# Powered gait trainer for small children

**Who and why**
- We supply children's rehabilitation centres. Therapists now move small patients' legs by hand, which tires them within minutes.
- We need a wearable lower-limb exoskeleton for children of 2 to 7, steadied by an adult walking behind.

**Fit**
- Hip to knee 190–240 mm and knee to ankle 210–260 mm, set by hand in steps of 25 mm or less.
- Hip width adjustable by 40 mm in total.
- Worn over ordinary shoes, up to 55 mm wide at the ankle.

**Movement**
- Steps of 200 mm, 30 a minute, rolling the foot from heel to toe.
- Sideways steps, with a leg 15° out.
- Sitting, with hips and knees at 90°.

**Loads**
- Child of 30 kg: 300 N on one foot.
- 300 N forward on the trunk support.
- 300 N on either side of the seat support.
- The adult pushes one grip with 200 N. Hands stay 1.0–1.7 m above the floor for every child.

**Mass and supply**
- 12 kg complete.
- 25.2 V battery, 55 W mean while walking, 2.5 hours a charge.

**Safety and surroundings**
- The adult can stop the drives without letting go. One electrical fault must not defeat the stop (IEC 80601-2-78).
- Knees must not fold under a standing child when power fails.
- No gap at a moving joint may trap a child's finger.
- Indoors; hard surfaces are wiped with disinfectant.

**Volume and cost**
- 60 a year.
- Build cost below €15,000 each, with no more than €10,000 for dedicated tooling.

# The design

**What one leg has to carry**

The hard moment is single stance. The child brings 300 N and the machine about 120 N, so I work with 420 N on one foot. Walking forward needs hip, knee and ankle driven. A sideways step needs the hip driven outward as well. That makes four axes a leg and eight drives.

I put the sideways (abduction) axis behind the pelvis, 78 mm from the middle. With the trunk hanging inboard of it, stance asks 420 × 0.078 = 33 N m. Each leg can slide out by 25 mm, and then it is 420 × 0.103 = 43 N m.

Rolling off the toes, about 90 mm ahead of the ankle, asks 420 × 0.09 = 38 N m. A knee bent 10° in stance, with the thigh tilted 5° at its longest setting of 270 mm, asks 420 × 0.27 × sin 5° = 10 N m. Holding a nearly straight leg 30° forward takes about 11 N m at the hip, if child's leg and machine's leg together weigh 8 kg.

**Two kinds of drive, four of each**

Hip and knee turn through 125° and 105°. A screw pushing a crank would keep less than half its lever at the ends of the hip's swing, so these two get a rotary gear. A 60 W flat motor drives a belt of 24 to 40 teeth and a size 17 strain wave set. The cup stands still and the ring is the output, which gives 101 to 1. Output is 0.13 × 40/24 × 101 × 0.65 = 14 N m rated, with 30 N m at peak, and 4,800 rpm becomes 170°/s. A step lasts 2 s. Bending the knee 60° and straightening it in 1.6 s peaks near 120°/s.

The obvious layout puts motor, brake and gear in line. Gear and lid take 26 mm, the motor 21.6 and the brake 10.4: 58 mm before any board or cover. Beside the thigh cuff I have about 50. So the motor sits beside the gear, 62.8 mm from its axis, and the knee cover is 50 mm deep. A slim crossed roller bearing, 50 × 66 × 8, carries the limb, so the gear carries only torque.

For abduction the same gear set fails: it is rated 16 N m and peaks at 37, against 33 to 43 at every step. A larger set costs more and adds mass. An 8 × 2 ball screw with a 22 mm motor gives 0.045 × 36/14 × 2π/0.002 × 0.9 = 330 N. On a lever of 111 mm that is 36 N m, and 56 at the peak force of 510 N. With the leg 20° out the lever falls to 92 mm, so 30 and 47 N m. At full width stance goes above the rating for about half of each stride, and a nylon sleeve shuts the motor in, so its heat must be worked out before release.

The same actuator fits behind the calf and works the foot through a heel lever. Its lever runs from 61 to 72 mm over ±20°, so a peak of 730 N gives at least 44 N m. One block, tube, rod and screw serve all four places, which helps the cost aim.

**From pelvis to shoe**

A 6 mm back plate carries everything. Each leg hangs on a milled slide, guided by two dowels and clamped by two cam levers. Abduction turns on a pair of angular contact bearings.

The thigh could telescope as round tubes, but those would need a key against twist. I use a milled rail, 74 × 18 mm, with a 66 mm channel for a flat slider. A plunger drops into holes 20 mm apart, and two cam levers take out the play. The range is 170 to 270 mm.

Below the knee, a single bar in line with the thigh rail would leave the foot hanging 96 mm inboard and twisting it. I bring the load across a yoke and a 5 mm calf plate onto two ankle bars, 82 mm apart. They slide together from 190 to 290 mm. The foot sits in a folded stainless stirrup on a 6 mm plate.

Of the 420 N, some 35 N is the standing leg itself. The other 385 N bends the hip's drive plate sideways on a lever of 186 mm, or 211 at full width: 72 to 81 N m. The plate is 7.8 mm thick from hub to ribs and 65 mm wide: 81,000 / (65 × 7.8² / 6) = 123 MPa on the plain section. The cable slots raise that. At 7 mm it would be an estimated 240 MPa at worst, and 250 with the excess mass below, against about 250 that painted 7075 should bear at every step. That leaves no margin, and a crack would drop the child. The 0.8 mm more takes the section modulus at the slots from 722 to 834 mm³, or 15% up: 250 / 1.15 = 217 MPa. It lies in pockets in rail and slider, which keep their full thickness under the screws. This needs a fatigue test. The limbs are 7075 because 6061 would have to be thicker, and mass is already tight.

The handles are 20 × 2 tube in 6061. A push of 200 N at mid-grip acts 594 mm above the upper clamp: 119 N m, or 256 MPa in the bare tube, close to yield. A liner glued inside brings it to 162 MPa. Where the liner ends, the bare tube sees about 172.

A back shell, a padded corset and belts hold the trunk. The side belts run behind the shell, so they tie the child to the frame and not to the padding. The seat sling hangs on two brackets. With 300 N on one, 58 mm from the plate, the upper screw pulls at most 300 × 58 / 34 = 510 N.

**Making sixty without tooling**

There are 23 different nylon pieces. Moulds for them would pass €10,000 many times over, so they are laser-sintered, sanded and painted. That allows bosses, cable seats and left and right versions without extra set-ups. Flat pieces are laser-cut, with seats reamed afterwards. Arms, rails and blocks are milled from plate, so inside corners carry cutter radii. Shafts and hubs are turned. Pads and webbing are cut flat and sewn. Motors, gears, screws, bearings, brakes and battery are bought.

**Power, stopping and fingers**

Fourteen 18650 cells give 25.2 V and 5.8 Ah. One cable chain runs down each leg, with three cores a pole: 15 A shared is 5 A a contact.

Two breaks in series cut the drives: a relay, and a latched transistor for each leg. The red button on the right handle has two opening contacts: one clears the latch directly, the other drops the relay until a new start. With the first alone, a transistor that fails shut in mid-walk would defeat the button. The controller reads the voltage behind both breaks and refuses to start if one has failed shut.

Only the knee has a brake, on the motor shaft: 0.2 × 40/24 × 101 = 34 N m at the joint. A lever at the back of the knee cover frees it by thumb. Unpowered boards short the other motors' windings, so those joints sink slowly.

A foam block and a PET lip fill the corner behind each arm, and a film band covers the gear cap's screws.

**Assembly and service**

I build and run the four rotary drives and four screw actuators on the bench. In a rotary drive, shaft, wave generator and bearing lid go into the gear last as one unit, and come out the same way. Each motor slides 0.6 mm either way to tighten its belt. Then come rails and sliders, ankle frames into the yokes, slides with their abduction arms onto the back plate, legs onto those arms, then back shell, handles, case and cables, and last the corset, belts and sling.

**The brief, line by line**

- Leg lengths: met, 170–270 and 190–290 mm in steps of 20. Hip width: met, 50 mm.
- Shoes: met, 62 mm between the pin flanges and 66 between the stirrup's sides. Wider shoes need another stirrup.
- Steps: 200 mm on the shortest leg needs 16° each way, and the hip has 20° back, the ankle 20° each way for the roll. Speed is met on paper; gait is to be tested.
- Sideways: met, 20°. Sitting: met, 105° at hip and knee.
- 300 N on one foot: drive torque is within the peaks, but abduction has only 47 N m for 45 (full width, 20° out, excess mass), so its force limit must rise; the ankle's 39 N m is under its peak of 44 but above its rated 20, so that motor's heat is to be worked out too; fatigue life is to be tested, with the least margin at the drive plate's slots and at the yoke's strap window. Trunk and seat loads: to be tested.
- Grip push: the tube holds, with 172 MPa in bending and 26 in twist, together 178, against a yield of at least 240; repeated pushes, clamps and back plate are to be tested. Hand height: met, about 1.11 to 1.52 m.
- Mass: missed. My tally is about 13.8 kg, which also raises the stance loads by some 4%. Shedding 1.8 kg would weaken limbs or drives: will the buyer accept 14 kg?
- Supply: 25.2 V met; 25.2 × 5.8 / 55 = 2.7 hours with new cells, if the 55 W mean holds, which is to be tested. Cells that have lost 6% miss the 2.5 hours, so the pack must grow, or the buyer be asked to replace it by then.
- Stop in hand: met with the right hand at the top of its grip; from the lower end of the 210 mm the thumb can't reach the button, so the grip must be shorter. Single fault: met on paper, since a contact, transistor or relay that fails shut leaves the other break. The standard: to be tested.
- Knees at power failure: met, with 34 N m of brake torque against 10 in stance. Hips and ankles still sink: can the buyer's adult hold the child, or must they have brakes too?
- Fingers: missed. Behind the heel, the gap between guide tube and heel lever closes from 52 to 4 mm, and the abduction rods run open too; both need a bellows or guard. Other gaps and disinfectant: to be tested.
- Cost: not costed; parts and labour must be priced against €15,000, and fixtures against €10,000. Shared drives, sintered covers and the absence of moulds serve it.

Three more limits stay. Rising from a seat, with shanks and feet borne by the floor, asks 160 N × 0.27 m = 43 N m of each knee, above the 30 N m peak, so the adult lifts the rest, some 100 N. That risks a fall or a hurt back, so a second adult must help. Whether the buyer can spare one is open; if not, the knees need stronger drives. And with the thigh at 210 mm or less, the hip straight and the knee past 90°, the ankle pod can meet the back frame. Neither walking nor sitting takes that pose, but the controller must still be made to bar it. At the longest shank the ankle bars engage only 32 mm, so to shorten it one pushes at the heel, in line with the bars.

The model that follows still has the excess mass, which waits for the buyer.

design.py (build123d, millimetres) builds the pieces and their assembly, and ends with product, the parts list, where each made piece names the folder of its shop programs. Its other words: bodies: what moves as one, the first standing still; joins: how the copies of a body hold; joints: a tree, each at 0 in the pose drawn; stops: copies that meet at the end of a range; loops: pins that close a linkage; couples: gears, screws, belts and cables; cables: drawn only; order: each copy with the way it comes from, and how far; show: about six seconds of the product at work; carries: the load of its use; yearly: how many are made in a year; spec: the ratings, loads, sizes and flows of such a product; drives: what moves each axis; tools: tool points with their payload; balances: it walks, flies, swims or balances. Part 1 of 5:

FILE: design.py
import functools
import itertools
import math
from collections import defaultdict
from contextlib import contextmanager

from build123d import *


# ---------------------------------------------------------------- axes
# The pelvis has its origin between the hips. A leg has x outward from its rail's inner face, y back, z up.
THIGH, THIGH_MIN, THIGH_MAX = 250, 170, 270
SHANK, SHANK_MIN = 290, 190
ANKLE_HEIGHT = 55
HIP_HEIGHT = 594.1
RAIL_X = 160  # the hip and knee axes of both legs lie in line
LEG_X = -96  # middle of shank and foot
ABDUCTION_X = 78
WIDTH_RANGE = (0, 25)  # each pelvic slide; at 0 the legs pass 19 apart
ABDUCTION_RANGE, HIP_RANGE, KNEE_RANGE, ANKLE_RANGE = (-5, 20), (-20, 105), (0, 105), (-20, 20)
POSE = {"Left": (0, 2, 6), "Right": (9, 5, 8)}
INDEX_PITCH, INDEX_PIN, INDEX_HOLE, INDEX_TRAVEL = 20, 4, 4.3, 4

# ---------------------------------------------------------------- screws (ISO 261, ISO 273 medium)
PITCH = {2: 0.4, 2.5: 0.45, 3: 0.5, 4: 0.7, 5: 0.8, 6: 1}
CLEAR = {2: 2.4, 2.5: 2.9, 3: 3.4, 4: 4.5, 5: 5.5, 6: 6.6}
SUNK = 2.24  # head of ISO 10642, in diameters
DOWEL_FIT, BEARING_FIT, SHAFT_FIT = 0.02, 0.014, 0.006  # dowel holes and N7 bearing seats are so much under size, k5 shafts so much over
DOWEL_SLIP = 0.03  # the piece that goes over a pair of dowels is reamed so much over size, which takes up the scatter of their distance
CLAMP_GAP = 0.1  # left open under a flange, so that it bears on its bearing ring
SHOULDER_THREAD = (2.4, 9.5)  # start and end of the M5 of ISO 7379
PILOT = 2.3  # for a 2.9 tapping screw in nylon
INSERT_HOLE, INSERT_LENGTH = 5, 6  # M4 heat-set insert
CAM_PIVOT, CAM_OPEN = 9.5, 90
STANDOFFS, CAM_STUDS = {10: 8, 30: 6}, {"Thigh lever": 25, "Pelvic lever": 14}  # lengths of their studs
BEARINGS = {684: (4, 9, 4), 688: (8, 16, 5), 726: (6, 19, 6), 7904: (20, 37, 9)}

# ---------------------------------------------------------------- toothed belts, 2 mm pitch
BELT_PITCH, BELT_WIDTH, BELT_LAND, BELT_BACK, BELT_TOOTH = 2, 6, 0.254, 0.38, 0.75
JOINT_BELT = (40, 24, 95)  # teeth of gear pulley, motor pulley and belt
SCREW_BELT = (36, 14, 51)
PULLEY_FACE, PULLEY_FLANGE = 6.6, 0.6
JOINT_PHASE, SCREW_PHASE = 90 + 180 / JOINT_BELT[1], 90 + 180 / SCREW_BELT[1]  # the belts have odd numbers of teeth


def pitch_radius(teeth):
    return teeth * BELT_PITCH / math.tau


def centres(large, small, belt):
    """The distance at which a belt of so many teeth lies taut on two pulleys."""
    step, far = pitch_radius(large) - pitch_radius(small), belt
    for _ in range(20):
        slant = math.asin(step / far)
        far = ((belt - (large + small) / 2) * BELT_PITCH - 2 * slant * step) / (2 * math.cos(slant))
    return far


# ---------------------------------------------------------------- hip and knee drive: z inward from the plate's outer face, y toward the motor
DRIVE_R, DRIVE_TOP, COVER_WALL, COVER_CORNER = 43, 88, 2, 8
KNEE_COVER_DEPTH, HIP_COVER_DEPTH, HIP_LID_DEPTH, LID_SEAT = 50, 47, 10, -8.2
LID_BOSS = (72, 2)  # the raised round on the hip lid: diameter and height
HIP_DRIVE_X, KNEE_DRIVE_X = 26, -2
COVER_SCREW = (80, 19)  # y, z
BADGE, BADGE_AT, BADGE_PITCH = 18, (62, 25), 12
GEAR_RATIO = 101  # the cup stands still and the ring is the output
PLATE_T, COLLAR_TOP, MOTOR_Y = 4, 7, centres(*JOINT_BELT)
BACKING_T, BACKING_W, BACKING_R, BACKING_END = 3.8, 65, 24, 61  # the plate is so much thicker from the hub to the ribs
SEAT_POST_R, BACKING_GAP, BACKING_RELIEF = 4.5, 0.5, 0.3  # rail and slider seat on one face, with posts under the near screws, and stay so far beside and off the backing
RIB_X, RIB_W, RIB_NOSE, RIB_TOP, RIB_HOLES = 27, 9.2, 51, 24, (54, 74)
CUFF_SCREWS = [(64, 9), (64, 19)]  # y, z in the ribs
POST_AT, LID_SCREWS = (35, 28), [(0, -19), (0, 36)]
CABLE_SLOT, HIP_PORT = ((19, 42.5), (21, 42.5), 7), (50, 32.5)  # the port is y, z in the cover's back
HIP_SWING_END, FINGER_GUARD_T, GUARD_LIP_T, BELT_TAKE_UP = 56, 18, 2, 0.6  # every motor slides so far each way, to tighten its belt
BRAKE_D, BRAKE_L, BRAKE_FLANGE, BRAKE_PILOT, BRAKE_SCREW = 32, 10.4, 1.5, 30, (17, 12.5)
RELEASE_PIVOT, RELEASE_TIP, RELEASE_W, RELEASE_SWING = 5.3, (-53, 2), 6, 5  # the hand release: height of its pivot, x and z of its end, its width, and its degrees
ROLLER_BORE, ROLLER_OD, ROLLER_Z = 50, 66, (6, 14)  # crossed roller bearing
RING_OD, RING_Z, RING_PCD, ARM_Z = 79, (4.5, 19), 73, (8, 24)
HIP_NECK_END, KNEE_NECK_END = 75, 45  # the radius at which each tongue steps up: the hip's a finger's width beyond the cover's sweep, the knee's at its wall
NECK_FILLETS, RING_THREAD = (5, 2), 7.5  # the fillets above and below the tongue's neck, and the depth of the ring's threads
HIP_NECK, HIP_ROOT_R = (-25, 5), (20, 12)  # lower and upper edge of the hip's neck, and their radii into the ring; it lies low, for a finger's room above it in sitting
KNEE_ROOT_R = 200  # the back of the knee's tongue runs into its ring with this radius
STOP_R, STOP_FLOOR, STOP_SWEEP, OVERTRAVEL = (28.5, 31), 1.5, 72.5, 1  # inner radius of rebate and lug; they meet 1 degree past each end of the range
SPLINE_OD, SPLINE_PD, SPLINE_PCD, SPLINE_Z = 60, 43.18, 54, (16.5, 21.5)  # strain wave set 17
CUP_BOSS, CUP_BORE, CUP_PCD, CUP_Z, GEAR_HUB_PCD = 27.2, 11, 19.5, (9, 11), 38
WAVE_BORE, WAVE_FLAT, WAVE_Z = 10, 4.2, (16.8, 21.2)
CAP_D, CAP_OPENING, CAP_FLANGE, CAP_TOP, LID_TOP, CAP_BEARING_Z = 65, 45, 22.5, 24, 26, 22.2
ENCODER_RING, READER_AT, GUARD_W, GUARD_T = (33, 45, 1.5), (18, 8), 6.5, 0.5
FLAT_MOTOR_D, FLAT_MOTOR_L, FLAT_MOTOR_PCD, FLAT_MOTOR_PILOT, MOTOR_SHAFTS = 43, 21.6, 22, 10, {"Hip": 12, "Knee": 19}
BRIDGE_T, PULLEY_Z, PULLEY_SEAT_Z, BOARD_Z, BOARD_T = 3, 27.4, 28.6, 37, 1.6
JOINT_BOARD = (78, 58, 42, 43)  # width, length, the notch's width and start
JOINT_PLUGS = {"supply": (27, 8.5), "leg": (-27, 8.5), "motor": (-12, 30), "halls": (14.5, 32), "brake": (4, 33)}  # flat plugs on top of the board
PLUG_HEIGHT = 8.5  # how high a lead's contact sits in a Micro-Fit 3.0 header

# ---------------------------------------------------------------- screw actuator: z along the rod, y toward the motor
BLOCK_W, BLOCK_Y, BLOCK_T, TRUNNION_Z = 28, (-22, 48), 21, 8
SLIM_MOTOR_Y, SLIM_MOTOR_D, SLIM_MOTOR_Z, SLIM_MOTOR_PCD = centres(*SCREW_BELT), 22, (4, 50), 17
SCREW_D, SCREW_LEAD, SCREW_SHOULDER, SCREW_END = 8, 2, 13.5, 88
NUT_D, NUT_L, NUT_NOSE = 17, 14, 6
TUBE_OD, TUBE_ID, TUBE_BORE, TUBE_END, ROD_D, ROD_PIN, EYE_W = 22, 18, 17.5, 93, 16, 73, 9.8
SHIM, ROD_BUSH_L, TUBE_STOP = (15, 20.9, 2), 10, 81.5  # the nut lands on the shim, and on a shoulder of the tube
SHIM_GAP, TUBE_THREAD_END = 0.5, 14.8  # the outer rings stand so far proud of their seat, so that the shim bears on them alone
TRUNNION_SPIGOT, TRUNNION_COLLAR, TRUNNION_JOURNAL = (7, 3), (14, 9), (10, 4)  # diameter and length
SCREW_BELT_Z, BELT_COVER_H, BELT_COVER_SCREWS = -6, 16, [(-8, -16.5), (8, -16.5)]
FORK_T, FORK_PIN, FORK_SCREWS = 2.5, -26, [(-15.5, 11), (11.5, 5)]  # y, z
FORK_BORE, FORK_BUSH_WALL = 7, 0.5  # the bushes' thin flanges leave the fork 1 mm of play between the ears; the rod's eye locates the actuator
SLEEVE_SCREWS = [(-9, 42), (9, 42)]
SCREW_BOARD, SCREW_BOARD_HOLES = (44, 48), [(-17, -19), (17, 19)]
SCREW_PLUGS = {"supply": (0, 18), "leg": (0, -18), "motor": (15.5, -1.5), "sensor": (-17.5, 0)}

# ---------------------------------------------------------------- pelvis
BACK_Y, BACK_T, SLIDE_T = 88, 6, 8
SLIDE_CLAMPS, SLIDE_GUIDES = [(37, 8), (64, 122)], [(35, -12), (115, 34)]  # the levers open beside the handles; the guides lie wide apart, level with the hand that pushes
SLING_X, SLING_BAR, SLING_SCREWS = 120, (8, 6), (12, 46)  # the sling's bracket: its middle, the section of its bar and the z of its screws
POST_BORE = 6  # so deep the anchor post holds its screw's shoulder
ANCHOR, EAR = (42, 216), (151, 86)  # the abduction actuator's two pins
EAR_T, EAR_SCREWS = 2.5, [(139, 32), (139, 50)]
ARM_BAY, EAR_SLOT = (6, 5), (9, 31)  # the window's bay between the dowels: its end wall and half height; the slot between the ears' threads: its width and depth
ARM_Y, HUB_D, HUB_PCD, SHAFT_PCD = (110, 145), 50, 43.5, 36
PIVOT_BEARING, LOCK_NUT, HUB_CAP_H = BEARINGS[7904], (32, 6), 10
CORNER_SCREWS, CORNER_DOWELS = [(y, z) for y in (115, 133) for z in (-13, 13)], [(124, -11), (124, 11)]  # in the leg's coordinates
HIP_ARM_END, HIP_ARM_STEP, CORNER_SEAT = (100, 139.5), 4, 6  # the arm's end is so much thinner, and so thick under its screws
CORNER_X, CORNER_Y, CORNER_Z = (108, 178), (102.5, 150, 162), (-30, 64)
CORNER_TOP_SCREWS, CORNER_LID_SCREWS, CORNER_BOARD = [(132, 120), (132, 135)], [(114, 57), (172, 57), (172, -14)], (142, 0)
CORNER_BOARD_Y, HOOD, HOOD_Y, HOOD_PORT_Y = 148.4, (117, 167, -28, 28), 181, 173  # the lid's hood closes over the plugs
HOOD_PORTS = {"leg": (142, -33, 6), "supply": (136, 33, 6), "motor": (150, 33, 4)}  # x, z of each grommet's mouth, and its cable
SENSOR_SCREWS = [(-10.5, 0), (10.5, 0)]

# ---------------------------------------------------------------- handles and back case
HANDLE_D, HANDLE_WALL, HANDLE_R = 20, 2, 80
LINER_D, LINER_WALL, LINER_Z = 15.875, 3.175, (90, 350)  # tube 5/8 x 1/8 inch in the straight lower run
HANDLE_X, HANDLE_Y, HANDLE_Z = 42, 160, (48, 424, 903)  # lower end, first bend, top
HANDLE_BEND, HANDLE_OFFSET, HANDLE_TURN = 30, 132, 26
GRIP_D, GRIP_L, GRIP_RIBS = 32, 210, 14
BRACKET_Z, BRACKET_H, BRACKET_SCREWS, CLAMP_SCREWS = (65, 195), 18, (-8, 8), (-57, -27, 27, 57)
CLAMP_WAIST = (21, 6.5)  # between the tubes the clamp carries only the case: half width and depth of its recess
CASE_W, CASE_Y, CASE_Z, CASE_WALL, CASE_R = 152, (174, 220, 228), (20, 228), 2, 16
CASE_SCREWS = [(x, z) for x in (-14, 14) for z in BRACKET_Z]
CASE_LID_SCREWS = [(x, z) for x in (-68.5, 68.5) for z in (30.5, 124, 217.5)]
BATTERY, BATTERY_Z, BATTERY_BAR = (132, 70, 38), 76, (34, 118)  # 14 cells 18650
MAIN_BOARD, MAIN_BOARD_AT = (124, 76), (185, 163)  # size; y of its underside and z of its middle
MAIN_PLUGS = {"Left leg": (-47, -21), "Right leg": (47, -21), "Left button": (-54, 14), "Right button": (54, 14),
              "battery": (28, -31), "stop": (0, 7), "switch": (-34, 26), "charger": (34, 26)}
MAIN_BOARD_HOLES = [(x, y) for x in (-57.5, 57.5) for y in (-33.5, 33.5)]
STOP_AT, STOP_WALL, SWITCH_AT, JACK_AT = (0, 202), 3.5, (202, 196), (202, 196)
CASE_PORT, PORT_LEADS = (209, 144), {6: -2.5, 2.5: 4}  # each lead's diameter and its height in the grommet

# ---------------------------------------------------------------- thigh: z from the hip on the rail, from the knee on the slider
RAIL_T, RAIL_W, RAIL_Z, CHANNEL_W, CHANNEL_T = 18, 74, (-252, -88.5), 66, 13.5
RAIL_RIB_Y, INDEX_X, INDEX_Z = (-3.5, 2.5), 25, 54
RAIL_END_RIB = (7.5, 7)  # length and height of the cross rib at the rail's lower end
TONGUE_FORK = (20, -65)  # half width and root of the gap between the tongue's screws
TONGUE_T, TONGUE_W, TONGUE_POST, CLAMP_Y, CLAMP_Z, CLAMP_BAR_T = 8, 69, -97, -12, (34, 74), 12
CLAMP_BAY_Z, CLAMP_BAY_R = -89, (18, 4, 12)  # the tongue's bay for the clamp bar is an arch, which spares it a notch: its shoulders, and its radii at rib, crown and post
CLAMP_BAR_END = 7.5  # the bar ends so far past its studs, and is rounded with this radius to go into the bay
SLIDER_Z, GUIDE_SCREWS, RAIL_COVER_X = (20, 80.5), [(10, -9), (-10, -9)], 40
GUIDE_BORE, GUIDE_END = (-23, -8.5), -25  # x, z and y in the knee drive's coordinates
RAIL_COVER_SCREWS = [(28, -114), (28, -244)]

# ---------------------------------------------------------------- shank: z from the knee on the yoke, from the ankle below it
YOKE_Y, YOKE_SCREWS = (6, 14), [(-19, -60), (-19, -75)]
YOKE_DOWELS = [(-22.5, -55.5), (-15, -80.5)]
UPRIGHT_Z, UPRIGHT_X, YOKE_TIP, YOKE_SLANT = (-170, -100), (34, 53), -160, 23.4
CALF_T, CALF_SCREW_X, CALF_SCREW_Z, CALF_LUG = 5, (31.5, 49), (-110, -161), (9, 9)  # the screws stand on both sides of each bar, the inner ones in lugs so wide and deep
BAR_X, BAR_T, BAR_Y, BAR_BOSS = 41, 8, (20, 36), 14
BAR_TOP, BAR_TIP_R = 152, 3  # at the shortest shank the tip stays off the thigh's cuff through the knee's whole range
SHANK_PLUNGER_Z, SHANK_STOP, STOP_GROOVE = -147, (30.5, -148), 2.5
ANKLE_PIN_D, ANKLE_FLANGE, END_PLAY = 10, (16, 2), 0.2
PIVOT_WASHERS = {"Ankle washer": (4.3, 16, 1.2), "Trunnion washer": (4.3, 20, 1.2)}
CHEEK_T, CHEEK_SCREWS, CHEEK_DOWELS, POD_SCREWS = 3, [(37, -2), (28, 6)], [(20, -2.5), (38, 11)], [(49, 25), (91, 25)]
POST_STRAP_Z, POST_RECESS = (-100, -68.5, -64), 2  # the strap's recess in the inner upright, and the upright's top
POD_Y, POD_Z, POD_WALL, POD_BOARD, POD_BOARD_X = (44, 96), (20, 82), 2, (70.5, 55.5), 40
TRUNNION, HEEL_PIN, ACTUATOR_X = (72, 98), (68, -23), -13  # y, z
POD_PORT, POD_LEAD = (70, 27), (30, 56)
CABLE_GRIP, CABLE_BEAD = (2.5, 6), (3.6, 1.5)  # seat and bead of the rubber sleeve that holds a cable: so much wider than it, and so long
CABLE_BOW = {"Left": (60, 60), "Right": (27, 100)}  # where the ankle cable hangs, outward and back

# ---------------------------------------------------------------- foot: from the ankle
TREAD_T, SOLE_T, STIRRUP_T, STIRRUP_W, STIRRUP_R = 2, 6, 3, 72, 3
SOLE_TOP = TREAD_T + SOLE_T - ANKLE_HEIGHT
SOLE_SCREWS, HEEL_SCREWS = [(x, y) for x in (-20, 20) for y in (-22, 14)], [(0, 61), (0, 75)]
HEEL_CUP_Y, HEEL_CUP_R, HEEL_CUP_H, HEEL_CUP_SCREWS = (23.3, 40), 30, 28, [(-12, 31), (12, 31)]  # the shoe's heel stands against it
FOOT_STRAP_AT, FOOT_STRAP_TILT, FOOT_STRAP_W, FOOT_STRAP_T, FOOT_STRAP_X, FOOT_STRAP_END = (-22, -24), 50, 30, 1.5, 43, 14

# ---------------------------------------------------------------- harness
PAD_T, BINDING_T, BINDING_W, BAND_T, WEBBING_W, WEBBING_T = 4, 1, 9, 1.5, 25, 1
THIGH_CUFF, THIGH_CONE, THIGH_BAND, THIGH_STRAP_Z = (-105, -20), ((-35, 44), (125, 51)), (4, 81), 43  # middle; z and radius at both ends; the soft pads are even cones
SHANK_CUFF, SHANK_CONE, SHANK_BAND, SHANK_STRAP_Z = (LEG_X, -17), ((-162, 38), (-46, 48)), (-123, -48), -84
THIGH_SEAT_Y, THIGH_SEAT_SCREWS, SHANK_SEAT_SCREWS = 53.5, [(-12, 67), (12, 67)], [(0, -122), (0, -146)]
CUFF_ARM_T, CUFF_ARM_W, CUFF_ARCH, THIGH_SEAT_T = 7, 14, (-30, -66, 69), 5.5  # the bracket's section, x and z of its arch, and the shell's wall under the screws' heads
HOOK_BARS, HOOK_T, HOOK_OUT, LOOP_R, LOOP_PITCH = (-21, 13), 3, 2.8, 3.05, 8
LAP = WEBBING_T + 0.05  # from one layer of a lap to the next
STRAP_SEAM, STRAP_RIVET, STRAP_TAIL = (155, 188), 181, -41  # degrees round the cuff from its outer side: the lap on the inner side, its rivet, and the end of the hook's tail
RIVET, EYELET, EYELET_ANGLE, EYELET_Z = (3.4, 6), (4.4, 7.5), 95, (1, -23)  # barrel and rim
CORSET_T, CORSET_FRONT, BELT_Z = 5, -106, (-20, 74)
BACK_SHELL_Z, BACK_SHELL_PADS = (-35.8, 138), [(-48, -33.3), (42, 58), (90, 110)]  # the belts run between its pads
BACK_SHELL_SCREWS = [(x, z) for x in (-10, 10) for z in (-40, 50, 100)]
FLANK_TAPE = (20, -61, 149)  # width, bottom and top
BUCKLE_BARS, BUCKLE_BAR_Z, BUCKLE_LIP = (-9.5, 29), 2.6, (-18, -14.5)
BELT_R, BELT_TAIL = 173, 13  # the front belt's bow, and the degrees that each tail runs on past the middle
SLING_W, SLING_T, SLING_TILT, SLING_AT, SLING_DEPTH, SLING_R, SLING_SLIDE = 38, 1.2, 20, (30, 8), 120, 60, 40

# ---------------------------------------------------------------- sketches and features
CUT = Mode.SUBTRACT
WAY = {"X": Vector(1, 0, 0), "Y": Vector(0, 1, 0), "Z": Vector(0, 0, 1)}


def polar(r, angle, at=(0, 0)):
    return at[0] + r * math.cos(math.radians(angle)), at[1] + r * math.sin(math.radians(angle))


def ring(pcd, count, first=0, at=(0, 0)):
    return [polar(pcd / 2, first + 360 * k / count, at) for k in range(count)]


def both(points):
    """The points and their mirror images."""
    return [(side * p[0], *p[1:]) for side in (1, -1) for p in points]


def symmetric(half):
    """The corners of a whole outline, from those of its +x half."""
    return [*half, *[(-p[0], *p[1:]) for p in reversed(half)]]


def outline(*corners, bevel=False):
    """A face through corners (u, v), or (u, v, radius); with bevel the third number is a chamfer."""
    turns = []
    for before, corner, after in zip(corners[-1:] + corners[:-1], corners, corners[1:] + corners[:1]):
        at, size = Vector(corner[:2]), sum(corner[2:])
        a, b = (Vector(before[:2]) - at).normalized(), (Vector(after[:2]) - at).normalized()
        half = math.radians(a.get_angle(b)) / 2
        leg = size if bevel or not size else size / math.tan(half)
        turns.append((at + a * leg, at + (a + b).normalized() * (size / math.sin(half) - size) if size else at, at + b * leg, size))
    edges = []
    for (start, middle, end, size), following in zip(turns, turns[1:] + turns[:1]):
        if size:
            edges.append(Edge.make_line(start, end) if bevel else Edge.make_three_point_arc(start, middle, end))
        if (following[0] - end).length > 1e-6:
            edges.append(Edge.make_line(end, following[0]))
    face = Face(Wire(edges))
    return face if face.normal_at().Z > 0 else -face


def rect(u0, u1, v0, v1, r=0):
    return outline((u0, v0, r), (u1, v0, r), (u1, v1, r), (u0, v1, r))


def circle(d, at=(0, 0)):
    return Face(Wire.make_circle(d / 2, Plane(Vector(at))))


def tangent(a, b):
    """Heading, start and end of the line from one circle (u, v, r) to the next; r is negative where the way turns right."""
    heading = math.degrees(math.atan2(b[1] - a[1], b[0] - a[0]) - math.asin((b[2] - a[2]) / math.dist(a[:2], b[:2])))
    return heading, polar(a[2], heading - 90, a), polar(b[2], heading - 90, b)


def route(*circles):
    """A path from the first point round the circles to the last: its start, its heading and its steps (length, turn)."""
    lines = [tangent(a, b) for a, b in zip(circles, circles[1:])]
    steps = [(math.dist(*lines[0][1:]), 0)]
    for before, after, (_, _, r) in zip(lines, lines[1:], circles[1:]):
        turn = math.copysign((after[0] - before[0]) * math.copysign(1, r) % 360, r)
        steps += [arc(abs(r), turn), (math.dist(*after[1:]), 0)]
    return lines[0][1], lines[0][0], steps


def arc(r, turn):
    return r * abs(math.radians(turn)), turn


def length(path):
    return sum(size for size, _ in path[2])


def along(path, far, out=0):
    """The point so far along a path and so far to its right, and the heading there."""
    at, heading, steps = path
    for k, (size, turn) in enumerate(steps):
        share = far / size if k == len(steps) - 1 else min(far / size, 1)
        chord = 2 * size / math.radians(turn) * math.sin(math.radians(turn * share / 2)) if turn else size * share
        at, heading, far = polar(chord, heading + turn * share / 2, at), heading + turn * share, far - size * share
    return polar(out, heading - 90, at), heading


def path_edges(path, out=0):
    edges, far = [], 0
    for size, turn in path[2]:
        start, middle, end = (along(path, far + size * share, out)[0] for share in (0, 0.5, 1))
        edges.append(Edge.make_three_point_arc(start, middle, end) if turn else Edge.make_line(start, end))
        far += size
    return edges


def ribbon(path, inner, outer):
    """The strip that lies between two distances to the right of a path."""
    ends = [Edge.make_line(along(path, far, inner)[0], along(path, far, outer)[0]) for far in (0, length(path))]
    return Face(Wire([ends[0], *path_edges(path, outer), ends[1], *path_edges(path, inner)]))


def around(*circles):
    """The face inside a string laid anticlockwise round the circles."""
    _, start, end = tangent(circles[-1], circles[0])
    middle = ((start[0] + end[0]) / 2, (start[1] + end[1]) / 2, 0)
    return Face(Wire(path_edges(route(middle, *circles, middle)))).clean()


def slot(a, b, width):
    return around((*a, width / 2), (*b, width / 2))


def taken_up(at, width):
    """The slot in which a motor or its screw slides to tighten a belt."""
    return slot((at[0], at[1] - BELT_TAKE_UP), (at[0], at[1] + BELT_TAKE_UP), width)


def flatted(d, flat):
    """A round with a flat on its +v side."""
    return circle(d) - rect(-d, d, flat, d)


def blended(sketch, r):
    """With its inside corners rounded, as a cutter leaves them."""
    return Face(sketch.faces()[0].outer_wire().offset_2d(r).offset_2d(-r))


def across(axis, at):
    """The sketch plane at a coordinate: u and v are y, z across X; x, z across Y; x, y across Z."""
    return {"X": Plane.YZ.offset(at), "Y": Plane.XZ.offset(-at), "Z": Plane.XY.offset(at)}[axis]


def frame(origin, z, x=None):
    return Location(Plane(origin, x_dir=x, z_dir=z))


def face(axis, level, at=(0, 0), way=1):
    """A place on a sketch plane, with its z along the axis or against it."""
    return frame(across(axis, level).from_local_coords(at), WAY[axis] * way, across(axis, level).x_dir)


def pad(sketch, start, end, axis="Z", mode=Mode.ADD):
    """Extrudes a sketch, or several, between two coordinates."""
    faces = [face for part in (sketch if isinstance(sketch, list) else [sketch]) for face in part.faces()]
    extrude([across(axis, min(start, end)) * face for face in faces], amount=abs(end - start), dir=WAY[axis], mode=mode)


def pocket(sketch, start, end, axis="Z"):
    pad(sketch, start, end, axis, CUT)


def turned(*corners, mode=Mode.ADD):
    """Revolves corners (r, z), or (r, z, chamfer), about z."""
    revolve(Plane.XZ * outline(*corners, bevel=True), Axis.Z, mode=mode)


def holes(points, d, mouth, end, axis="Z", sink=0, below=()):
    """Holes from the coordinate mouth to end; sink is the diameter of a 90 degree countersink, below the profile past the end."""
    depth = abs(end - mouth)
    top = [(sink / 2, 0), (d / 2, (sink - d) / 2)] if sink else [(d / 2, 0)]
    profile = [(0, 0), *top, (d / 2, depth), *([(r, depth + z) for r, z in below] or [(0, depth)])]
    tool = Solid.revolve(Plane.XZ * outline(*profile), 360, Axis.Z)
    add([Plane(across(axis, mouth).from_local_coords(p), z_dir=WAY[axis] * (end - mouth)) * tool for p in points], mode=CUT)


def drilled(points, d, mouth, end, axis="Z"):
    """Blind holes that end in the drill's point."""
    holes(points, d, mouth, end, axis, below=[(0, 0.3 * d)])


def tapped(points, d, mouth, end, axis="Z"):
    """Blind threads, with the core drilled on for 2.5 pitches."""
    core, spare = d - PITCH[d], 2.5 * PITCH[d]
    holes(points, d, mouth, end, axis, below=[(core / 2, 0), (core / 2, spare), (0, spare + 0.3 * core)])


def countersunk(points, d, mouth, end, axis="Z"):
    holes(points, CLEAR[d], mouth, end, axis, sink=SUNK * d + 0.1)


def cable_way(at, mouth, end, axis, d=6):
    holes([at], d + 0.6, mouth, end, axis)
    floor, groove = (mouth + math.copysign(deep, end - mouth) for deep in (CABLE_GRIP[1], CABLE_GRIP[1] - CABLE_BEAD[1]))
    holes([at], d + CABLE_GRIP[0], mouth, floor, axis)
    holes([at], d + CABLE_BEAD[0], groove, floor, axis)


def tub(sketch, rim, floor, wall, edge, axis="Z"):
    """A shell that is open at rim and closed at floor, with the floor's edge rounded."""
    way = WAY[axis] * math.copysign(1, floor - rim)
    for inset, mode in ((0, Mode.ADD), (wall, CUT)):
        face = Face(sketch.outer_wire().offset_2d(-inset)) if inset else sketch
        body = Solid.extrude(across(axis, rim) * face, way * (abs(floor - rim) - inset))
        add(body.fillet(edge - inset, body.faces().sort_by(Axis((0, 0, 0), way))[-1].edges()), mode=mode)


def mirrored(part):
    with BuildPart() as other:
        add(part)
        mirror(about=Plane.YZ, mode=Mode.REPLACE)
    return other.part


# ---------------------------------------------------------------- standard parts and bought units
def socket(flats, top, depth):
    pocket(outline(*ring(flats / math.cos(math.pi / 6), 6)), top - depth, top + 1)


def make_cap_screw(d, long):
    head, key = {2.5: (4.5, 2), 3: (5.5, 2.5), 4: (7, 3), 5: (8.5, 4)}[d]
    with BuildPart() as screw:
        turned((0, -long), (d / 2, -long, 0.12 * d), (d / 2, 0), (head / 2, 0), (head / 2, d, 0.09 * d), (0, d))
        socket(key, d, 0.55 * d)
    return screw.part


def make_button_screw(d, long):
    head, key = {3: (5.7, 2), 4: (7.6, 2.5), 5: (9.5, 3), 6: (10.5, 4)}[d]
    with BuildPart() as screw:
        revolve(Plane.XZ * outline((0, -long), (0.38 * d, -long), (d / 2, 0.12 * d - long), (d / 2, 0), (head / 2, 0), (head / 2, 0.1 * d),
                                   (0.36 * head, 0.45 * d, 0.7 * d), (0.42 * d, 0.55 * d), (0, 0.55 * d)), Axis.Z)
        socket(key, 0.55 * d, 0.33 * d)
    return screw.part


def make_countersunk_screw(d, long):
    with BuildPart() as screw:
        turned((0, -long), (d / 2, -long, 0.1 * d), (d / 2, (1 - SUNK) * d / 2), (SUNK * d / 2, 0), (0, 0))
        socket({3: 2, 4: 2.5, 5: 3}[d], 0, 0.44 * d)
    return screw.part


def make_tapping_screw(d, long):
    head, high = 1.9 * d, 0.83 * d
    with BuildPart() as screw:
        turned((0, -long), (0.1 * d, -long), (d / 2, 0.8 * d - long), (d / 2, 0), (head / 2, 0), (head / 2, high, 0.33 * d), (0, high))
        pocket([rect(-0.45 * d, 0.45 * d, -0.1 * d, 0.1 * d), rect(-0.1 * d, 0.1 * d, -0.45 * d, 0.45 * d)], high / 2, high)
    return screw.part


def make_shoulder_screw(shoulder):
    with BuildPart() as screw:
        neck, tip = (-shoulder - size for size in SHOULDER_THREAD)
        turned((0, tip), (2.5, tip, 0.5), (2.5, neck), (1.93, neck), (1.93, -shoulder), (2.985, -shoulder), (2.985, 0), (5, 0), (5, 4.5, 0.5), (0, 4.5))
        socket(3, 4.5, 2.5)
    return screw.part


def make_nut(d, flats, high):
    with BuildPart() as nut:
        pad(outline(*ring(flats / math.cos(math.pi / 6), 6)) - circle(d), 0, high)
    return nut.part


def make_locking_nut():
    with BuildPart() as nut:
        add(make_nut(5, 8, 4.7))
        turned((2.5, 4.7), (3.75, 4.7), (3.75, 6.2, 0.55), (2.5, 6.2))
    return nut.part


def make_sleeve(bore, od, high):
    """A washer, spacer, insert or plain bush."""
    with BuildPart() as sleeve:
        pad(circle(od) - circle(bore), 0, high)
    return sleeve.part


def make_insert():
    with BuildPart() as insert:
        pad(circle(INSERT_HOLE) - circle(4), -INSERT_LENGTH, 0)
    return insert.part


def make_flanged_bush(bore, flange, long, wall=1):
    """The flange is as thick as the wall, less its tolerance."""
    with BuildPart() as bush:
        turned((bore / 2 + 0.01, 0.9 * wall), (flange / 2, 0.9 * wall), (flange / 2, 0), (bore / 2 + wall, 0), (bore / 2 + wall, wall - long, 0.3 * wall), (bore / 2 + 0.01, wall - long))
    return bush.part


def make_pin(d, long):
    with BuildPart() as pin:
        turned((0, 0), (d / 2, 0, 0.1 * d), (d / 2, long, 0.1 * d), (0, long))
    return pin.part


def make_magnet():
    with BuildPart() as magnet:
        turned((0, 0), (3, 0, 0.15), (3, 2.5, 0.15), (0, 2.5))
    return magnet.part


def make_standoff(high):
    with BuildPart() as standoff:
        pad(outline(*ring(5.77, 6, 30)), 0, high)
        pad(circle(3), -STANDOFFS[high], 0)
        holes([(0, 0)], 3, high, high - min(6, high - 0.8))
    return standoff.part


def make_inner_ring(bore, od, width):
    with BuildPart() as inner:
        pad(circle(bore + 0.325 * (od - bore)) - circle(bore), 0, width)
    return inner.part


def make_outer_ring(bore, od, width):
    inside = (bore + 0.375 * (od - bore)) / 2
    with BuildPart() as outer:
        turned((inside, 0), (od / 2, 0, 0.3), (od / 2, width, 0.3), (inside, width))
    return outer.part


def make_roller_ring(inner):
    """A ring of the crossed roller bearing; the rollers are the ridge on the inner one."""
    (low, high), pitch, half = ROLLER_Z, 28.5, 2
    middle, seat, land, track = (low + high) / 2, (ROLLER_BORE if inner else ROLLER_OD) / 2, pitch + (-0.25 if inner else 0.25), pitch + (0 if inner else 0.25)
    with BuildPart() as bearing:
        turned((seat, low, 0.3), (land, low), *[(land, middle - half)] * inner, (track, middle - half), (track + half, middle), (track, middle + half),
               *[(land, middle + half)] * inner, (land, high), (seat, high, 0.3))
    return bearing.part


def make_o_ring():
    with BuildPart() as seal:
        Torus(ROLLER_OD / 2 + 0.5, 0.5)
    return seal.part


def make_circular_spline():
    with BuildPart() as spline:
        turned((0.501 * SPLINE_PD, SPLINE_Z[0]), (SPLINE_OD / 2, SPLINE_Z[0], 0.4), (SPLINE_OD / 2, SPLINE_Z[1], 0.4), (0.501 * SPLINE_PD, SPLINE_Z[1]))
        holes(ring(SPLINE_PCD, 8), 3, *SPLINE_Z)
    return spline.part


def make_flexspline():
    r, wall, (low, boss) = 0.4965 * SPLINE_PD, 0.6, CUP_Z
    with BuildPart() as cup:
        turned((CUP_BORE / 2, low), (CUP_BOSS / 2, low), (CUP_BOSS / 2, low + 0.6), (r, low + 0.6, 1.5), (r, SPLINE_Z[1]), (r - wall, SPLINE_Z[1]),
               (r - wall, low + 1.2, 1.2), (CUP_BOSS / 2, low + 1.2), (CUP_BOSS / 2, boss), (CUP_BORE / 2, boss))
        holes(ring(CUP_PCD, 8), CLEAR[4], boss, low)
    return cup.part


def make_wave_generator():
    race = 0.41 * SPLINE_PD
    with BuildPart() as plug:
        pad(circle(0.96 * SPLINE_PD) - flatted(WAVE_BORE, WAVE_FLAT), *WAVE_Z)
        pocket(circle(2 * race + 2.4) - circle(2 * race - 2.4), WAVE_Z[1] - 2, WAVE_Z[1])
        pad([circle(3, at) for at in ring(2 * race, 22)], WAVE_Z[1] - 2, WAVE_Z[1] - 0.4)  # the balls of its thin bearing
    return plug.part


def make_flat_motor_stator():
    """The mounting face lies on z = 0, the wound core hangs inside the bell."""
    with BuildPart() as stator:
        turned((2.1, 2), (FLAT_MOTOR_PILOT / 2 - 0.01, 2, 0.3), (FLAT_MOTOR_PILOT / 2 - 0.01, 0), (FLAT_MOTOR_D / 2, 0, 0.4), (FLAT_MOTOR_D / 2, -5.5), (6, -5.5), (6, -7.5), (17.5, -7.5), (17.5, -18), (2.1, -18))
        with PolarLocations(14, 12):
            with Locations((0, 0, -13)):
                Box(9, 1.6, 12, mode=CUT)
        holes(ring(FLAT_MOTOR_PCD, 3, 90), 3, 0, -5.5)
    return stator.part


def make_flat_motor_rotor(shaft):
    with BuildPart() as rotor:
        turned((0, -FLAT_MOTOR_L), (FLAT_MOTOR_D / 2, -FLAT_MOTOR_L, 1), (FLAT_MOTOR_D / 2, -6.2), (18, -6.2), (18, -19), (2, -19), (2, shaft, 0.3), (0, shaft))
        pocket(rect(-3, 3, 1.5, 3), PULLEY_Z - RIB_TOP, shaft)
    return rotor.part


def make_slim_motor_stator():
    with BuildPart() as stator:
        turned((1.6, 0), (SLIM_MOTOR_D / 2, 0, 0.3), (SLIM_MOTOR_D / 2, SLIM_MOTOR_Z[1] - SLIM_MOTOR_Z[0], 0.6), (0, SLIM_MOTOR_Z[1] - SLIM_MOTOR_Z[0]), (0, 39), (5, 39), (5, 6), (1.6, 6))
        holes(ring(SLIM_MOTOR_PCD, 2), 3, 0, 5)
    return stator.part


def make_slim_motor_rotor():
    tip = SCREW_BELT_Z - SLIM_MOTOR_Z[0] - 4
    with BuildPart() as rotor:
        turned((0, tip), (1.5, tip, 0.3), (1.5, 6.3), (4.6, 6.3), (4.6, 38.7), (0, 38.7))
        pocket(rect(-2, 2, 1, 2), tip, tip + 8)
    return rotor.part


def brake_flange(at=(0, 0)):
    ears = [slot(at, (at[0] + x, at[1] + y), 7.5) for x, y in both([BRAKE_SCREW])]
    return blended(circle(BRAKE_D + 4, at) + ears, 3.2)


def make_brake_body():
    r, pilot = BRAKE_D / 2, BRAKE_PILOT / 2 - 0.015
    with BuildPart() as brake:
        pad(brake_flange(), 0, BRAKE_FLANGE)
        turned((0, -1.2), (pilot, -1.2, 0.3), (pilot, 0), (r, 0), (r, BRAKE_L, 0.5), (0, BRAKE_L))
        turned((0, -1.2), (4.3, -1.2), (4.3, BRAKE_FLANGE), (12.3, BRAKE_FLANGE), (12.3, 3.3), (4.3, 3.3), (4.3, BRAKE_L), (0, BRAKE_L), mode=CUT)
        holes(both([BRAKE_SCREW]), CLEAR[3], BRAKE_FLANGE, 0)
        for side in (1, -1):
            pad(circle(2, (0, RELEASE_PIVOT)), side * (r - 1), side * (r + 1.8), "Y")
    return brake.part


def make_brake_lever():
    """The hand release: a yoke on the brake's two pins. Pushed toward the motor it lifts the armature, whose springs bring it back."""
    r = BRAKE_D / 2 + 0.4
    with BuildPart() as lever:
        pad((circle(2 * r + 2.6) - circle(2 * r)) & rect(-20, 2.2, -20, 20), RELEASE_PIVOT - 2, RELEASE_PIVOT + 2)
        pad(around((-r - 2, RELEASE_PIVOT, 1.5), (*RELEASE_TIP, 2)), -RELEASE_W / 2, RELEASE_W / 2, "Y")
        holes([(0, RELEASE_PIVOT)], 2.06, 20, -20, "Y")
    return lever.part


def make_brake_disc():
    with BuildPart() as disc:
        turned((0, 0.2), (4, 0.2), (4, 1.6), (12, 1.6), (12, 3.2), (4, 3.2), (4, 6), (0, 6))
        pocket(flatted(4, 1.5), 0, 6)
    return disc.part


def make_pulley(teeth, bore, flat, phase, flanged=True):
    """Its teeth are centred on z = 0; phase is where a groove lies."""
    tip, step, half = pitch_radius(teeth) - BELT_LAND, 360 / teeth, PULLEY_FACE / 2
    groove = [(tip, -0.34), (tip - BELT_TOOTH, -0.2), (tip - BELT_TOOTH, 0.2), (tip, 0.34)]
    with BuildPart() as pulley:
        pad(outline(*[polar(r, phase + step * (k + share)) for k in range(teeth) for r, share in groove]), -half, half)
        if flanged:
            for way in (1, -1):
                pad(circle(2 * tip + 3), way * half, way * (half + PULLEY_FLANGE))
        pocket(flatted(bore, flat), -10, 10)
    return pulley.part


def make_gear_pulley():
    with BuildPart() as pulley:
        add(make_pulley(JOINT_BELT[0], 6, 2.5, -90, flanged=False))  # the belt slips off over it
        pocket(circle(21), -10, PULLEY_SEAT_Z - BELT_PLANE)
    return pulley.part


def make_screw_pulley():
    with BuildPart() as pulley:
        add(make_pulley(SCREW_BELT[0], 6, 2.5, -90, flanged=False))
        pad(circle(9.5) - circle(6), PULLEY_FACE / 2, 1.5 - SCREW_BELT_Z)  # the hub bears on the inner rings
    return pulley.part


def make_belt(large, small, teeth):
    wheels = [(0, 0, pitch_radius(large)), (0, centres(large, small, teeth), pitch_radius(small))]
    slant = 90 - tangent(*wheels)[0]
    run = wheels[1][1] * math.cos(math.radians(slant))
    half = [arc(wheels[0][2], 90 - slant), (run, 0), arc(wheels[1][2], 90 + slant)]
    path = ((0, -wheels[0][2]), 0, half + half[::-1])
    tooth = [(-0.6, 0), (-0.33, BELT_TOOTH - 0.05), (0.33, BELT_TOOTH - 0.05), (0.6, 0)]
    inside = [along(path, (k * BELT_PITCH + u) % length(path), -BELT_LAND - deep)[0] for k in range(teeth) for u, deep in tooth]
    with BuildPart() as belt:
        pad(Face(around(*[(x, y, r + BELT_BACK) for x, y, r in wheels]).outer_wire(), [Wire.make_polygon(inside)]), -BELT_WIDTH / 2, BELT_WIDTH / 2)
    return belt.part


def make_ball_screw():
    low = SCREW_BELT_Z - 7
    with BuildPart() as screw:
        turned((0, low), (3, low, 0.5), (3, SCREW_SHOULDER), (SCREW_D / 2, SCREW_SHOULDER), (SCREW_D / 2, SCREW_END, 0.5), (0, SCREW_END))
        pocket(rect(-4, 4, 2.5, 4), low, SCREW_BELT_Z + PULLEY_FACE / 2)
    return screw.part


def make_ball_nut():
    """Its shoulder lies on z = 0, and its M12 x 1 nose screws into the rod."""
    with BuildPart() as nut:
        turned((SCREW_D / 2 + 0.05, -NUT_L), (NUT_D / 2, -NUT_L, 0.5), (NUT_D / 2, 0), (6, 0), (6, NUT_NOSE, 0.5), (SCREW_D / 2 + 0.05, NUT_NOSE))
    return nut.part


def make_lock_nut():
    with BuildPart() as nut:
        r, high = LOCK_NUT[0] / 2, LOCK_NUT[1]
        turned((10, 0), (13, 0), (r, 1.7), (r, high), (10, high))
        with PolarLocations(r, 4):
            Box(4, 4, 2 * high, mode=CUT)
    return nut.part


def make_encoder_reader():
    with BuildPart() as reader:
        pad(rect(-3.5, 3.5, -6, 6, 1), LID_TOP + ENCODER_RING[2] + 0.5 - BOARD_Z, 0)
    return reader.part


def make_angle_sensor():
    with BuildPart() as sensor:
        pad(slot(*SENSOR_SCREWS, 6), 0, 2)
        turned((0, 0), (7.5, 0), (7.5, 7, 1), (0, 7))
        holes([(0, 0)], 12.8, 0, 4.2)
        holes(SENSOR_SCREWS, CLEAR[2.5], 2, 0)
    return sensor.part


def make_cam_stud(long):
    """Stud, thrust washer and barrel of a cam lever; the washer bears on z = 0."""
    with BuildPart() as stud:
        turned((0, -long), (2.5, -long, 0.5), (2.5, 0), (7.5, 0), (7.5, 1.5), (2.5, 1.5), (2.5, CAM_PIVOT), (0, CAM_PIVOT))
        pad(circle(8, (0, CAM_PIVOT)), -8, 8, "X")
    return stud.part

def make_cam_lever():
    with BuildPart() as lever:
        pad(circle(15, (0, CAM_PIVOT - 0.5)), -8, 8, "X")  # the cam, 0.5 off its pivot
        pad(outline((2, 10), (12, 14.5, 8), (46, 13.5, 1.4), (46, 17, 1.4), (14, 19.5, 20), (-2, 16.1)), -8, 8, "X")
        pocket(rect(-10, 6, 0, 15.5), -2.8, 2.8, "X")
        holes([(0, CAM_PIVOT)], 8.04, 8, -8, "X")
    return lever.part


def make_plunger_body(thread, flats, high):
    with BuildPart() as body:
        pad(outline(*ring(flats / math.cos(math.pi / 6), 6)), 0, high)
        pad(circle(8), -thread, 0)
        holes([(0, 0)], INDEX_PIN + 0.06, high, -thread)
    return body.part


def make_ring_plunger():
    with BuildPart() as plunger:
        turned((0, -15 - INDEX_TRAVEL), (INDEX_PIN / 2, -15 - INDEX_TRAVEL, 0.4), (INDEX_PIN / 2, 5), (5, 5), (5, 12, 1.5), (0, 12))
        with Locations(Location((0, -9, 11), (0, 80, 0))):
            Torus(9, 1.3)
    return plunger.part


def make_paddle_plunger():
    with BuildPart() as plunger:
        pad(rect(-7, 7, -12, 12, 5), 2, 6.5)
        fillet(plunger.edges().group_by(Axis.Z)[-1], 1.5)
        turned((0, -5.5 - INDEX_TRAVEL), (INDEX_PIN / 2, -5.5 - INDEX_TRAVEL, 0.4), (INDEX_PIN / 2, 2), (0, 2))
        holes([(0, 0)], 9.2, 6.5, 5.5)
    return plunger.part


def make_grip():
    pitch, r, bore = GRIP_L / GRIP_RIBS, GRIP_D / 2, 0.48 * HANDLE_D
    grooves = [p for k in range(1, GRIP_RIBS) for p in ((r, k * pitch - 1.6), (r - 1.6, k * pitch - 0.6), (r - 1.6, k * pitch + 0.6), (r, k * pitch + 1.6))]
    with BuildPart() as grip:
        turned((bore, 0), (r, 0, 1.5), *grooves, (r, GRIP_L, 2.5), (bore, GRIP_L))
    return grip.part


def make_button_body(rows=(0,)):
    """Each contact has a row of two pins."""
    with BuildPart() as body:
        turned((0, -16), (5, -16), (5, -8), (6, -8), (6, 0), (7.5, 0), (6.5, 6, 0.5), (4.6, 6), (4.6, 3), (0, 3))
        pad([rect(x - 0.25, x + 0.25, y - 1.1, y + 1.1) for x in (-2.2, 2.2) for y in rows], -20, -16)
    return body.part


def make_button_cap():
    with BuildPart() as cap:
        pad(circle(9.2), 3, 10)
        fillet(cap.edges().group_by(Axis.Z)[-1], 1.5)
    return cap.part


def make_stop_body():
    with BuildPart() as body:
        turned((0, -9.5), (8, -9.5), (8, 0), (10, 0), (10, 5, 1), (6.6, 5), (6.6, 0), (0, 0))
        pad(rect(-5.6, 5.6, -5.6, 5.6, 1), -28, -9.5)  # two opening contacts
        pad([rect(x - 1.4, x + 1.4, y - 0.25, y + 0.25) for x in (-3, 3) for y in (-4, 4)], -34, -28)
    return body.part


def make_stop_head():
    with BuildPart() as head:
        revolve(Plane.XZ * outline((0, 4), (6.6, 4), (6.6, 13), (15, 13, 1.5), (15, 27, 7), (0, 27)), Axis.Z)
    return head.part


def make_rocker_switch():
    with BuildPart() as switch:
        pad(rect(-10.5, 10.5, -7.5, 7.5, 1), 0, 2)
        pad(rect(-9.5, 9.5, -6.35, 6.35), -11, 0)
        pad([rect(x - 0.4, x + 0.4, -2.4, 2.4) for x in (-3.5, 3.5)], -17.1, -11)
        pad(outline((-8, 2), (8, 2), (8.3, 5.1), (0, 3.1), (-8, 2.6)), -5, 5, "Y")
    return switch.part


def make_charging_socket():
    with BuildPart() as jack:
        turned((0, -13), (3.25, -13), (3.25, -8), (4, -8), (4, 0), (5, 0), (5, 2), (2.85, 2), (2.85, -7), (1.05, -7), (1.05, 1), (0, 1))
    return jack.part


def make_grommet(hole):
    r = hole / 2
    with BuildPart() as grommet:
        turned((0, -CASE_WALL - 1.5), (r + 1.5, -CASE_WALL - 1.5, 0.8), (r + 1.5, -CASE_WALL), (r, -CASE_WALL), (r, 0), (r + 1.5, 0), (r + 1.5, 1.5, 0.8), (0, 1.5))
        pocket([circle(d, (0, v)) for d, v in PORT_LEADS.items()], -CASE_WALL - 2, 2)
    return grommet.part


def make_cable_grommet(d):
    (seat, long), (bead, wide) = CABLE_GRIP, CABLE_BEAD
    with BuildPart() as grommet:
        turned((d / 2, 0), ((d + bead) / 2, 0, 0.4), ((d + bead) / 2, wide), ((d + seat) / 2 + 0.15, wide), ((d + seat) / 2 + 0.15, long), (d / 2, long))
    return grommet.part


def make_eyelet(barrel, rim, grip):
    """As it is set, with its washer."""
    bore = barrel / 2 - 0.25
    with BuildPart() as eyelet:
        turned((bore, 0.6, 0.2), (rim / 2, 0.6, 0.4), (rim / 2, 0), (barrel / 2, 0), (barrel / 2, -grip), (rim / 2, -grip), (rim / 2, -grip - 0.4), (bore, -grip - 0.4))
    return eyelet.part


def make_sling_slide():
    """Three-bar slide for 38 mm webbing; both layers pass along y, on either side of x = 0."""
    half, near, far = SLING_W / 2 + 0.3, SLING_T + 0.05, SLING_T + 3
    with BuildPart() as slide:
        pad([rect(near, far, -2.5, 2.5), rect(-far, -near, -13, -8), rect(-far, -near, 8, 13)], -half, half)
        rail = outline((-far, 13), (-far, 7), (near, 2), (near, -2), (-far, -7), (-far, -13), (-near, -13), (-near, -8), (far, -3), (far, 3), (-near, 8), (-near, 13))
        for side in (1, -1):
            pad(rail, side * half, side * (half + 3.5))
    return slide.part


def make_tube_plug():
    bore = HANDLE_D / 2 - HANDLE_WALL
    barbs = [corner for z in (1.5, 4, 6.5) for corner in ((bore - 0.3, z), (bore + 0.4, z), (bore + 0.4, z + 0.6))]
    with BuildPart() as bush:
        turned((1.25, -2), (HANDLE_D / 2, -2, 0.8), (HANDLE_D / 2, 0), (bore - 0.3, 0), *barbs, (bore - 0.6, 9), (1.25, 9))
    return bush.part


def make_battery():
    with BuildPart() as pack:
        pad(rect(-BATTERY[0] / 2, BATTERY[0] / 2, 0, BATTERY[2], 9), -BATTERY[1] / 2, BATTERY[1] / 2, "Y")
        fillet(pack.faces().filter_by(Axis.Y).edges(), 2)
    return pack.part


def make_buckle_socket():
    """Side-release buckle for 25 mm webbing: its back lies on z = 0, the plug comes from -x."""
    end = BUCKLE_BARS[1]
    with BuildPart() as half:
        pad(rect(0, end + 1.5, -15.5, 15.5, 2.5), 0, 8)
        pad(outline((0, 0), (end + 2, 0), (end + 2, 5), (16, 8), (0, 8)), -16, 16, "Y", Mode.INTERSECT)
        pocket([circle(13, (13, y)) for y in (-17, 17)], 0, 8)
        pocket([rect(0, 21, -13, 13), rect(6, 19, -16, 16)], 1.4, 6.4)
        pocket(rect(end - 5.5, end + 3, -13, 13), 0, 8)
        pad(circle(3, (end, BUCKLE_BAR_Z)), -13.5, 13.5, "Y")
    return half.part


def make_buckle_plug():
    """The belt goes round its bar and back under its lip, which locks it."""
    bar, (end, lip) = BUCKLE_BARS[0], BUCKLE_LIP
    prong = [(-1, 10), (8, 10), (19.5, 5), (20, 7.5), (13, 14.6), (6.1, 15.3), (6.1, 12.8), (-1, 12.8)]
    with BuildPart() as half:
        pad(rect(end, 0, -15.5, 15.5, 2.5), 0, 8)
        pad(outline((end, 0), (0, 0), (0, 8), (-4, 8), (end, 5)), -16, 16, "Y", Mode.INTERSECT)
        pad([outline(*prong), outline(*[(x, -y) for x, y in prong]), rect(-1, 17, -1.8, 1.8)], 1.5, 6.2)
        pocket(rect(lip, bar + 4, -13, 13), 0, 8)
        pocket(rect(end, lip, -13, 13), 0, WEBBING_T + LAP)
        pad(circle(3, (bar, BUCKLE_BAR_Z)), -13.5, 13.5, "Y")
    return half.part


# ---------------------------------------------------------------- hip and knee drive
BELT_PLANE, CAP_UNDERSIDE = PULLEY_Z + PULLEY_FLANGE + PULLEY_FACE / 2, RING_Z[1] + CLAMP_GAP
RIB_SCREWS = both([(RIB_X, y) for y in RIB_HOLES])
SPLINE_SCREWS, BEARING_LID_SCREWS = ring(SPLINE_PCD, 4, 45), ring(SPLINE_PCD, 4)


def drive_outline(inset=0):
    corner = [(side * (DRIVE_R - COVER_CORNER), DRIVE_TOP - COVER_CORNER, COVER_CORNER - inset) for side in (1, -1)]
    return around((0, 0, DRIVE_R - inset), *corner)


def backing_outline(gap=0):
    near, notch = RIB_HOLES[0], SEAT_POST_R + BACKING_GAP
    corners = [(BACKING_W / 2 - 6, 16, 6 + gap), (BACKING_W / 2 - 3, near - notch - 3, 3 + gap), (RIB_X, near, gap - notch), (RIB_X - notch - 3, BACKING_END - 3, 3 + gap)]
    return around((0, 0, BACKING_R + gap), *symmetric(corners))


def backing_room(way=1):
    """The pocket in rail or slider that clears the backing; it leaves a post under each near screw."""
    x, y = RIB_X - SEAT_POST_R, RIB_HOLES[0] - SEAT_POST_R
    return outline(*symmetric([(DRIVE_R, 0), (DRIVE_R, way * y), (x, way * y, SEAT_POST_R), (x, way * (BACKING_END + BACKING_GAP), 3 + BACKING_GAP)]))


def sector(middle, half, inner, corner):
    """What lies outside a radius, between two angles; its inner corners are rounded."""
    wedge = outline((0, 0), polar(200, middle - half), polar(200, middle), polar(200, middle + half)) - circle(2 * inner)
    return wedge.face().fillet_2d(corner, wedge.vertices().sort_by_distance((0, 0, 0))[:2])


def make_drive_plate():
    back = -BACKING_T
    with BuildPart() as plate:
        pad(drive_outline(COVER_WALL + 0.3), 0, PLATE_T)
        pad(backing_outline(), back, 0)  # the stance leg bends the plate here at every step
        pad(circle(ROLLER_BORE + 5), PLATE_T, ROLLER_Z[0])
        holes([(0, 0)], ROLLER_BORE, ROLLER_Z[0], PLATE_T, sink=ROLLER_BORE + 0.6)
        inner, outer, end = RIB_X - RIB_W / 2, RIB_X + RIB_W / 2, RIB_HOLES[0]
        collars = [rect(side * inner, side * 50, 16, end) - rect(side * outer, side * 60, end - 3.2, 70, 3.2) for side in (1, -1)]
        pad([(collar & drive_outline(COVER_WALL + 0.3)) - circle(RING_OD + 1.6) for collar in collars], PLATE_T, COLLAR_TOP)  # they carry the leg's bending past the cable slots
        pad([slot((x, RIB_NOSE), (x, COVER_SCREW[0]), RIB_W) for x in (RIB_X, -RIB_X)], PLATE_T, RIB_TOP)
        pocket([taken_up((0, MOTOR_Y), FLAT_MOTOR_D + 1), rect(-12, 12, MOTOR_Y, DRIVE_TOP)], 1.7, PLATE_T)
        holes([(0, 0)], 7, PLATE_T, PLATE_T - 0.5)  # clears the pilot bearing's inner ring
        pocket(sector(-90, STOP_SWEEP, STOP_R[0], 3.2), STOP_FLOOR, PLATE_T)  # the arm's lug swings here; the ends are the hard stops
        pocket([slot(*both(CABLE_SLOT[:2])[k:k + 2], CABLE_SLOT[2]) for k in (0, 2)], back, COLLAR_TOP)
        countersunk(ring(GEAR_HUB_PCD, 6), 4, back, PLATE_T)
        holes(both([POST_AT]) + LID_SCREWS, 3, COLLAR_TOP, back)
        tapped(RIB_SCREWS, 5, 0, 10)
        tapped(RIB_SCREWS, 3, RIB_TOP, RIB_TOP - 8)
        for side in (1, -1):
            holes([COVER_SCREW], 3, side * (RIB_X + RIB_W / 2), side * (RIB_X - RIB_W / 2), "X")
            holes(CUFF_SCREWS, 4, side * (RIB_X + RIB_W / 2), side * (RIB_X - RIB_W / 2), "X")
    return plate.part


def make_gear_hub():
    """Clamps the crossed roller bearing's inner ring, and centres the cup and the input shaft."""
    seat, top, floor, foot, pilot = ROLLER_BORE / 2 - 0.005, ROLLER_Z[1] + 1.5, CUP_Z[0], PLATE_T + CLAMP_GAP, (BEARINGS[684][1] - BEARING_FIT) / 2
    with BuildPart() as hub:
        turned((pilot, foot, 0.3), (seat, foot, 0.5), (seat, ROLLER_Z[1]), (seat + 2.5, ROLLER_Z[1]), (seat + 2.5, top, 0.3), (22.5, top, 0.3), (22.5, floor),
               (0, floor), (0, PLATE_T + 4), (pilot, PLATE_T + 4))
        turned((0, floor), (CUP_BORE / 2 - 0.01, floor), (CUP_BORE / 2 - 0.01, floor + 1.8, 0.3), (0, floor + 1.8))
        holes([(0, 0)], 7, PLATE_T, floor + 2)
        holes(ring(CUP_PCD, 8) + ring(GEAR_HUB_PCD, 6), 4, floor, PLATE_T)
    return hub.part


def make_gear_cap():
    """Carries the circular spline, and clamps the outer ring in the arm; the wave generator goes in through its opening."""
    spigot, bore = ROLLER_OD / 2 - 0.02, SPLINE_OD / 2
    with BuildPart() as cap:
        turned((bore, ROLLER_Z[1], 0.4), (spigot, ROLLER_Z[1], 0.3), (spigot, CAP_UNDERSIDE), (RING_OD / 2, CAP_UNDERSIDE), (RING_OD / 2, CAP_FLANGE, 0.4),
               (CAP_D / 2, CAP_FLANGE), (CAP_D / 2, CAP_TOP, 0.3), (CAP_OPENING / 2, CAP_TOP, 0.3), (CAP_OPENING / 2, SPLINE_Z[1]), (bore, SPLINE_Z[1]))
        holes(ring(RING_PCD, 6), CLEAR[3], CAP_FLANGE, RING_Z[1])
        countersunk(SPLINE_SCREWS, 3, CAP_TOP, SPLINE_Z[1])
        holes(BEARING_LID_SCREWS, CLEAR[3], CAP_TOP, SPLINE_Z[1])
    return cap.part
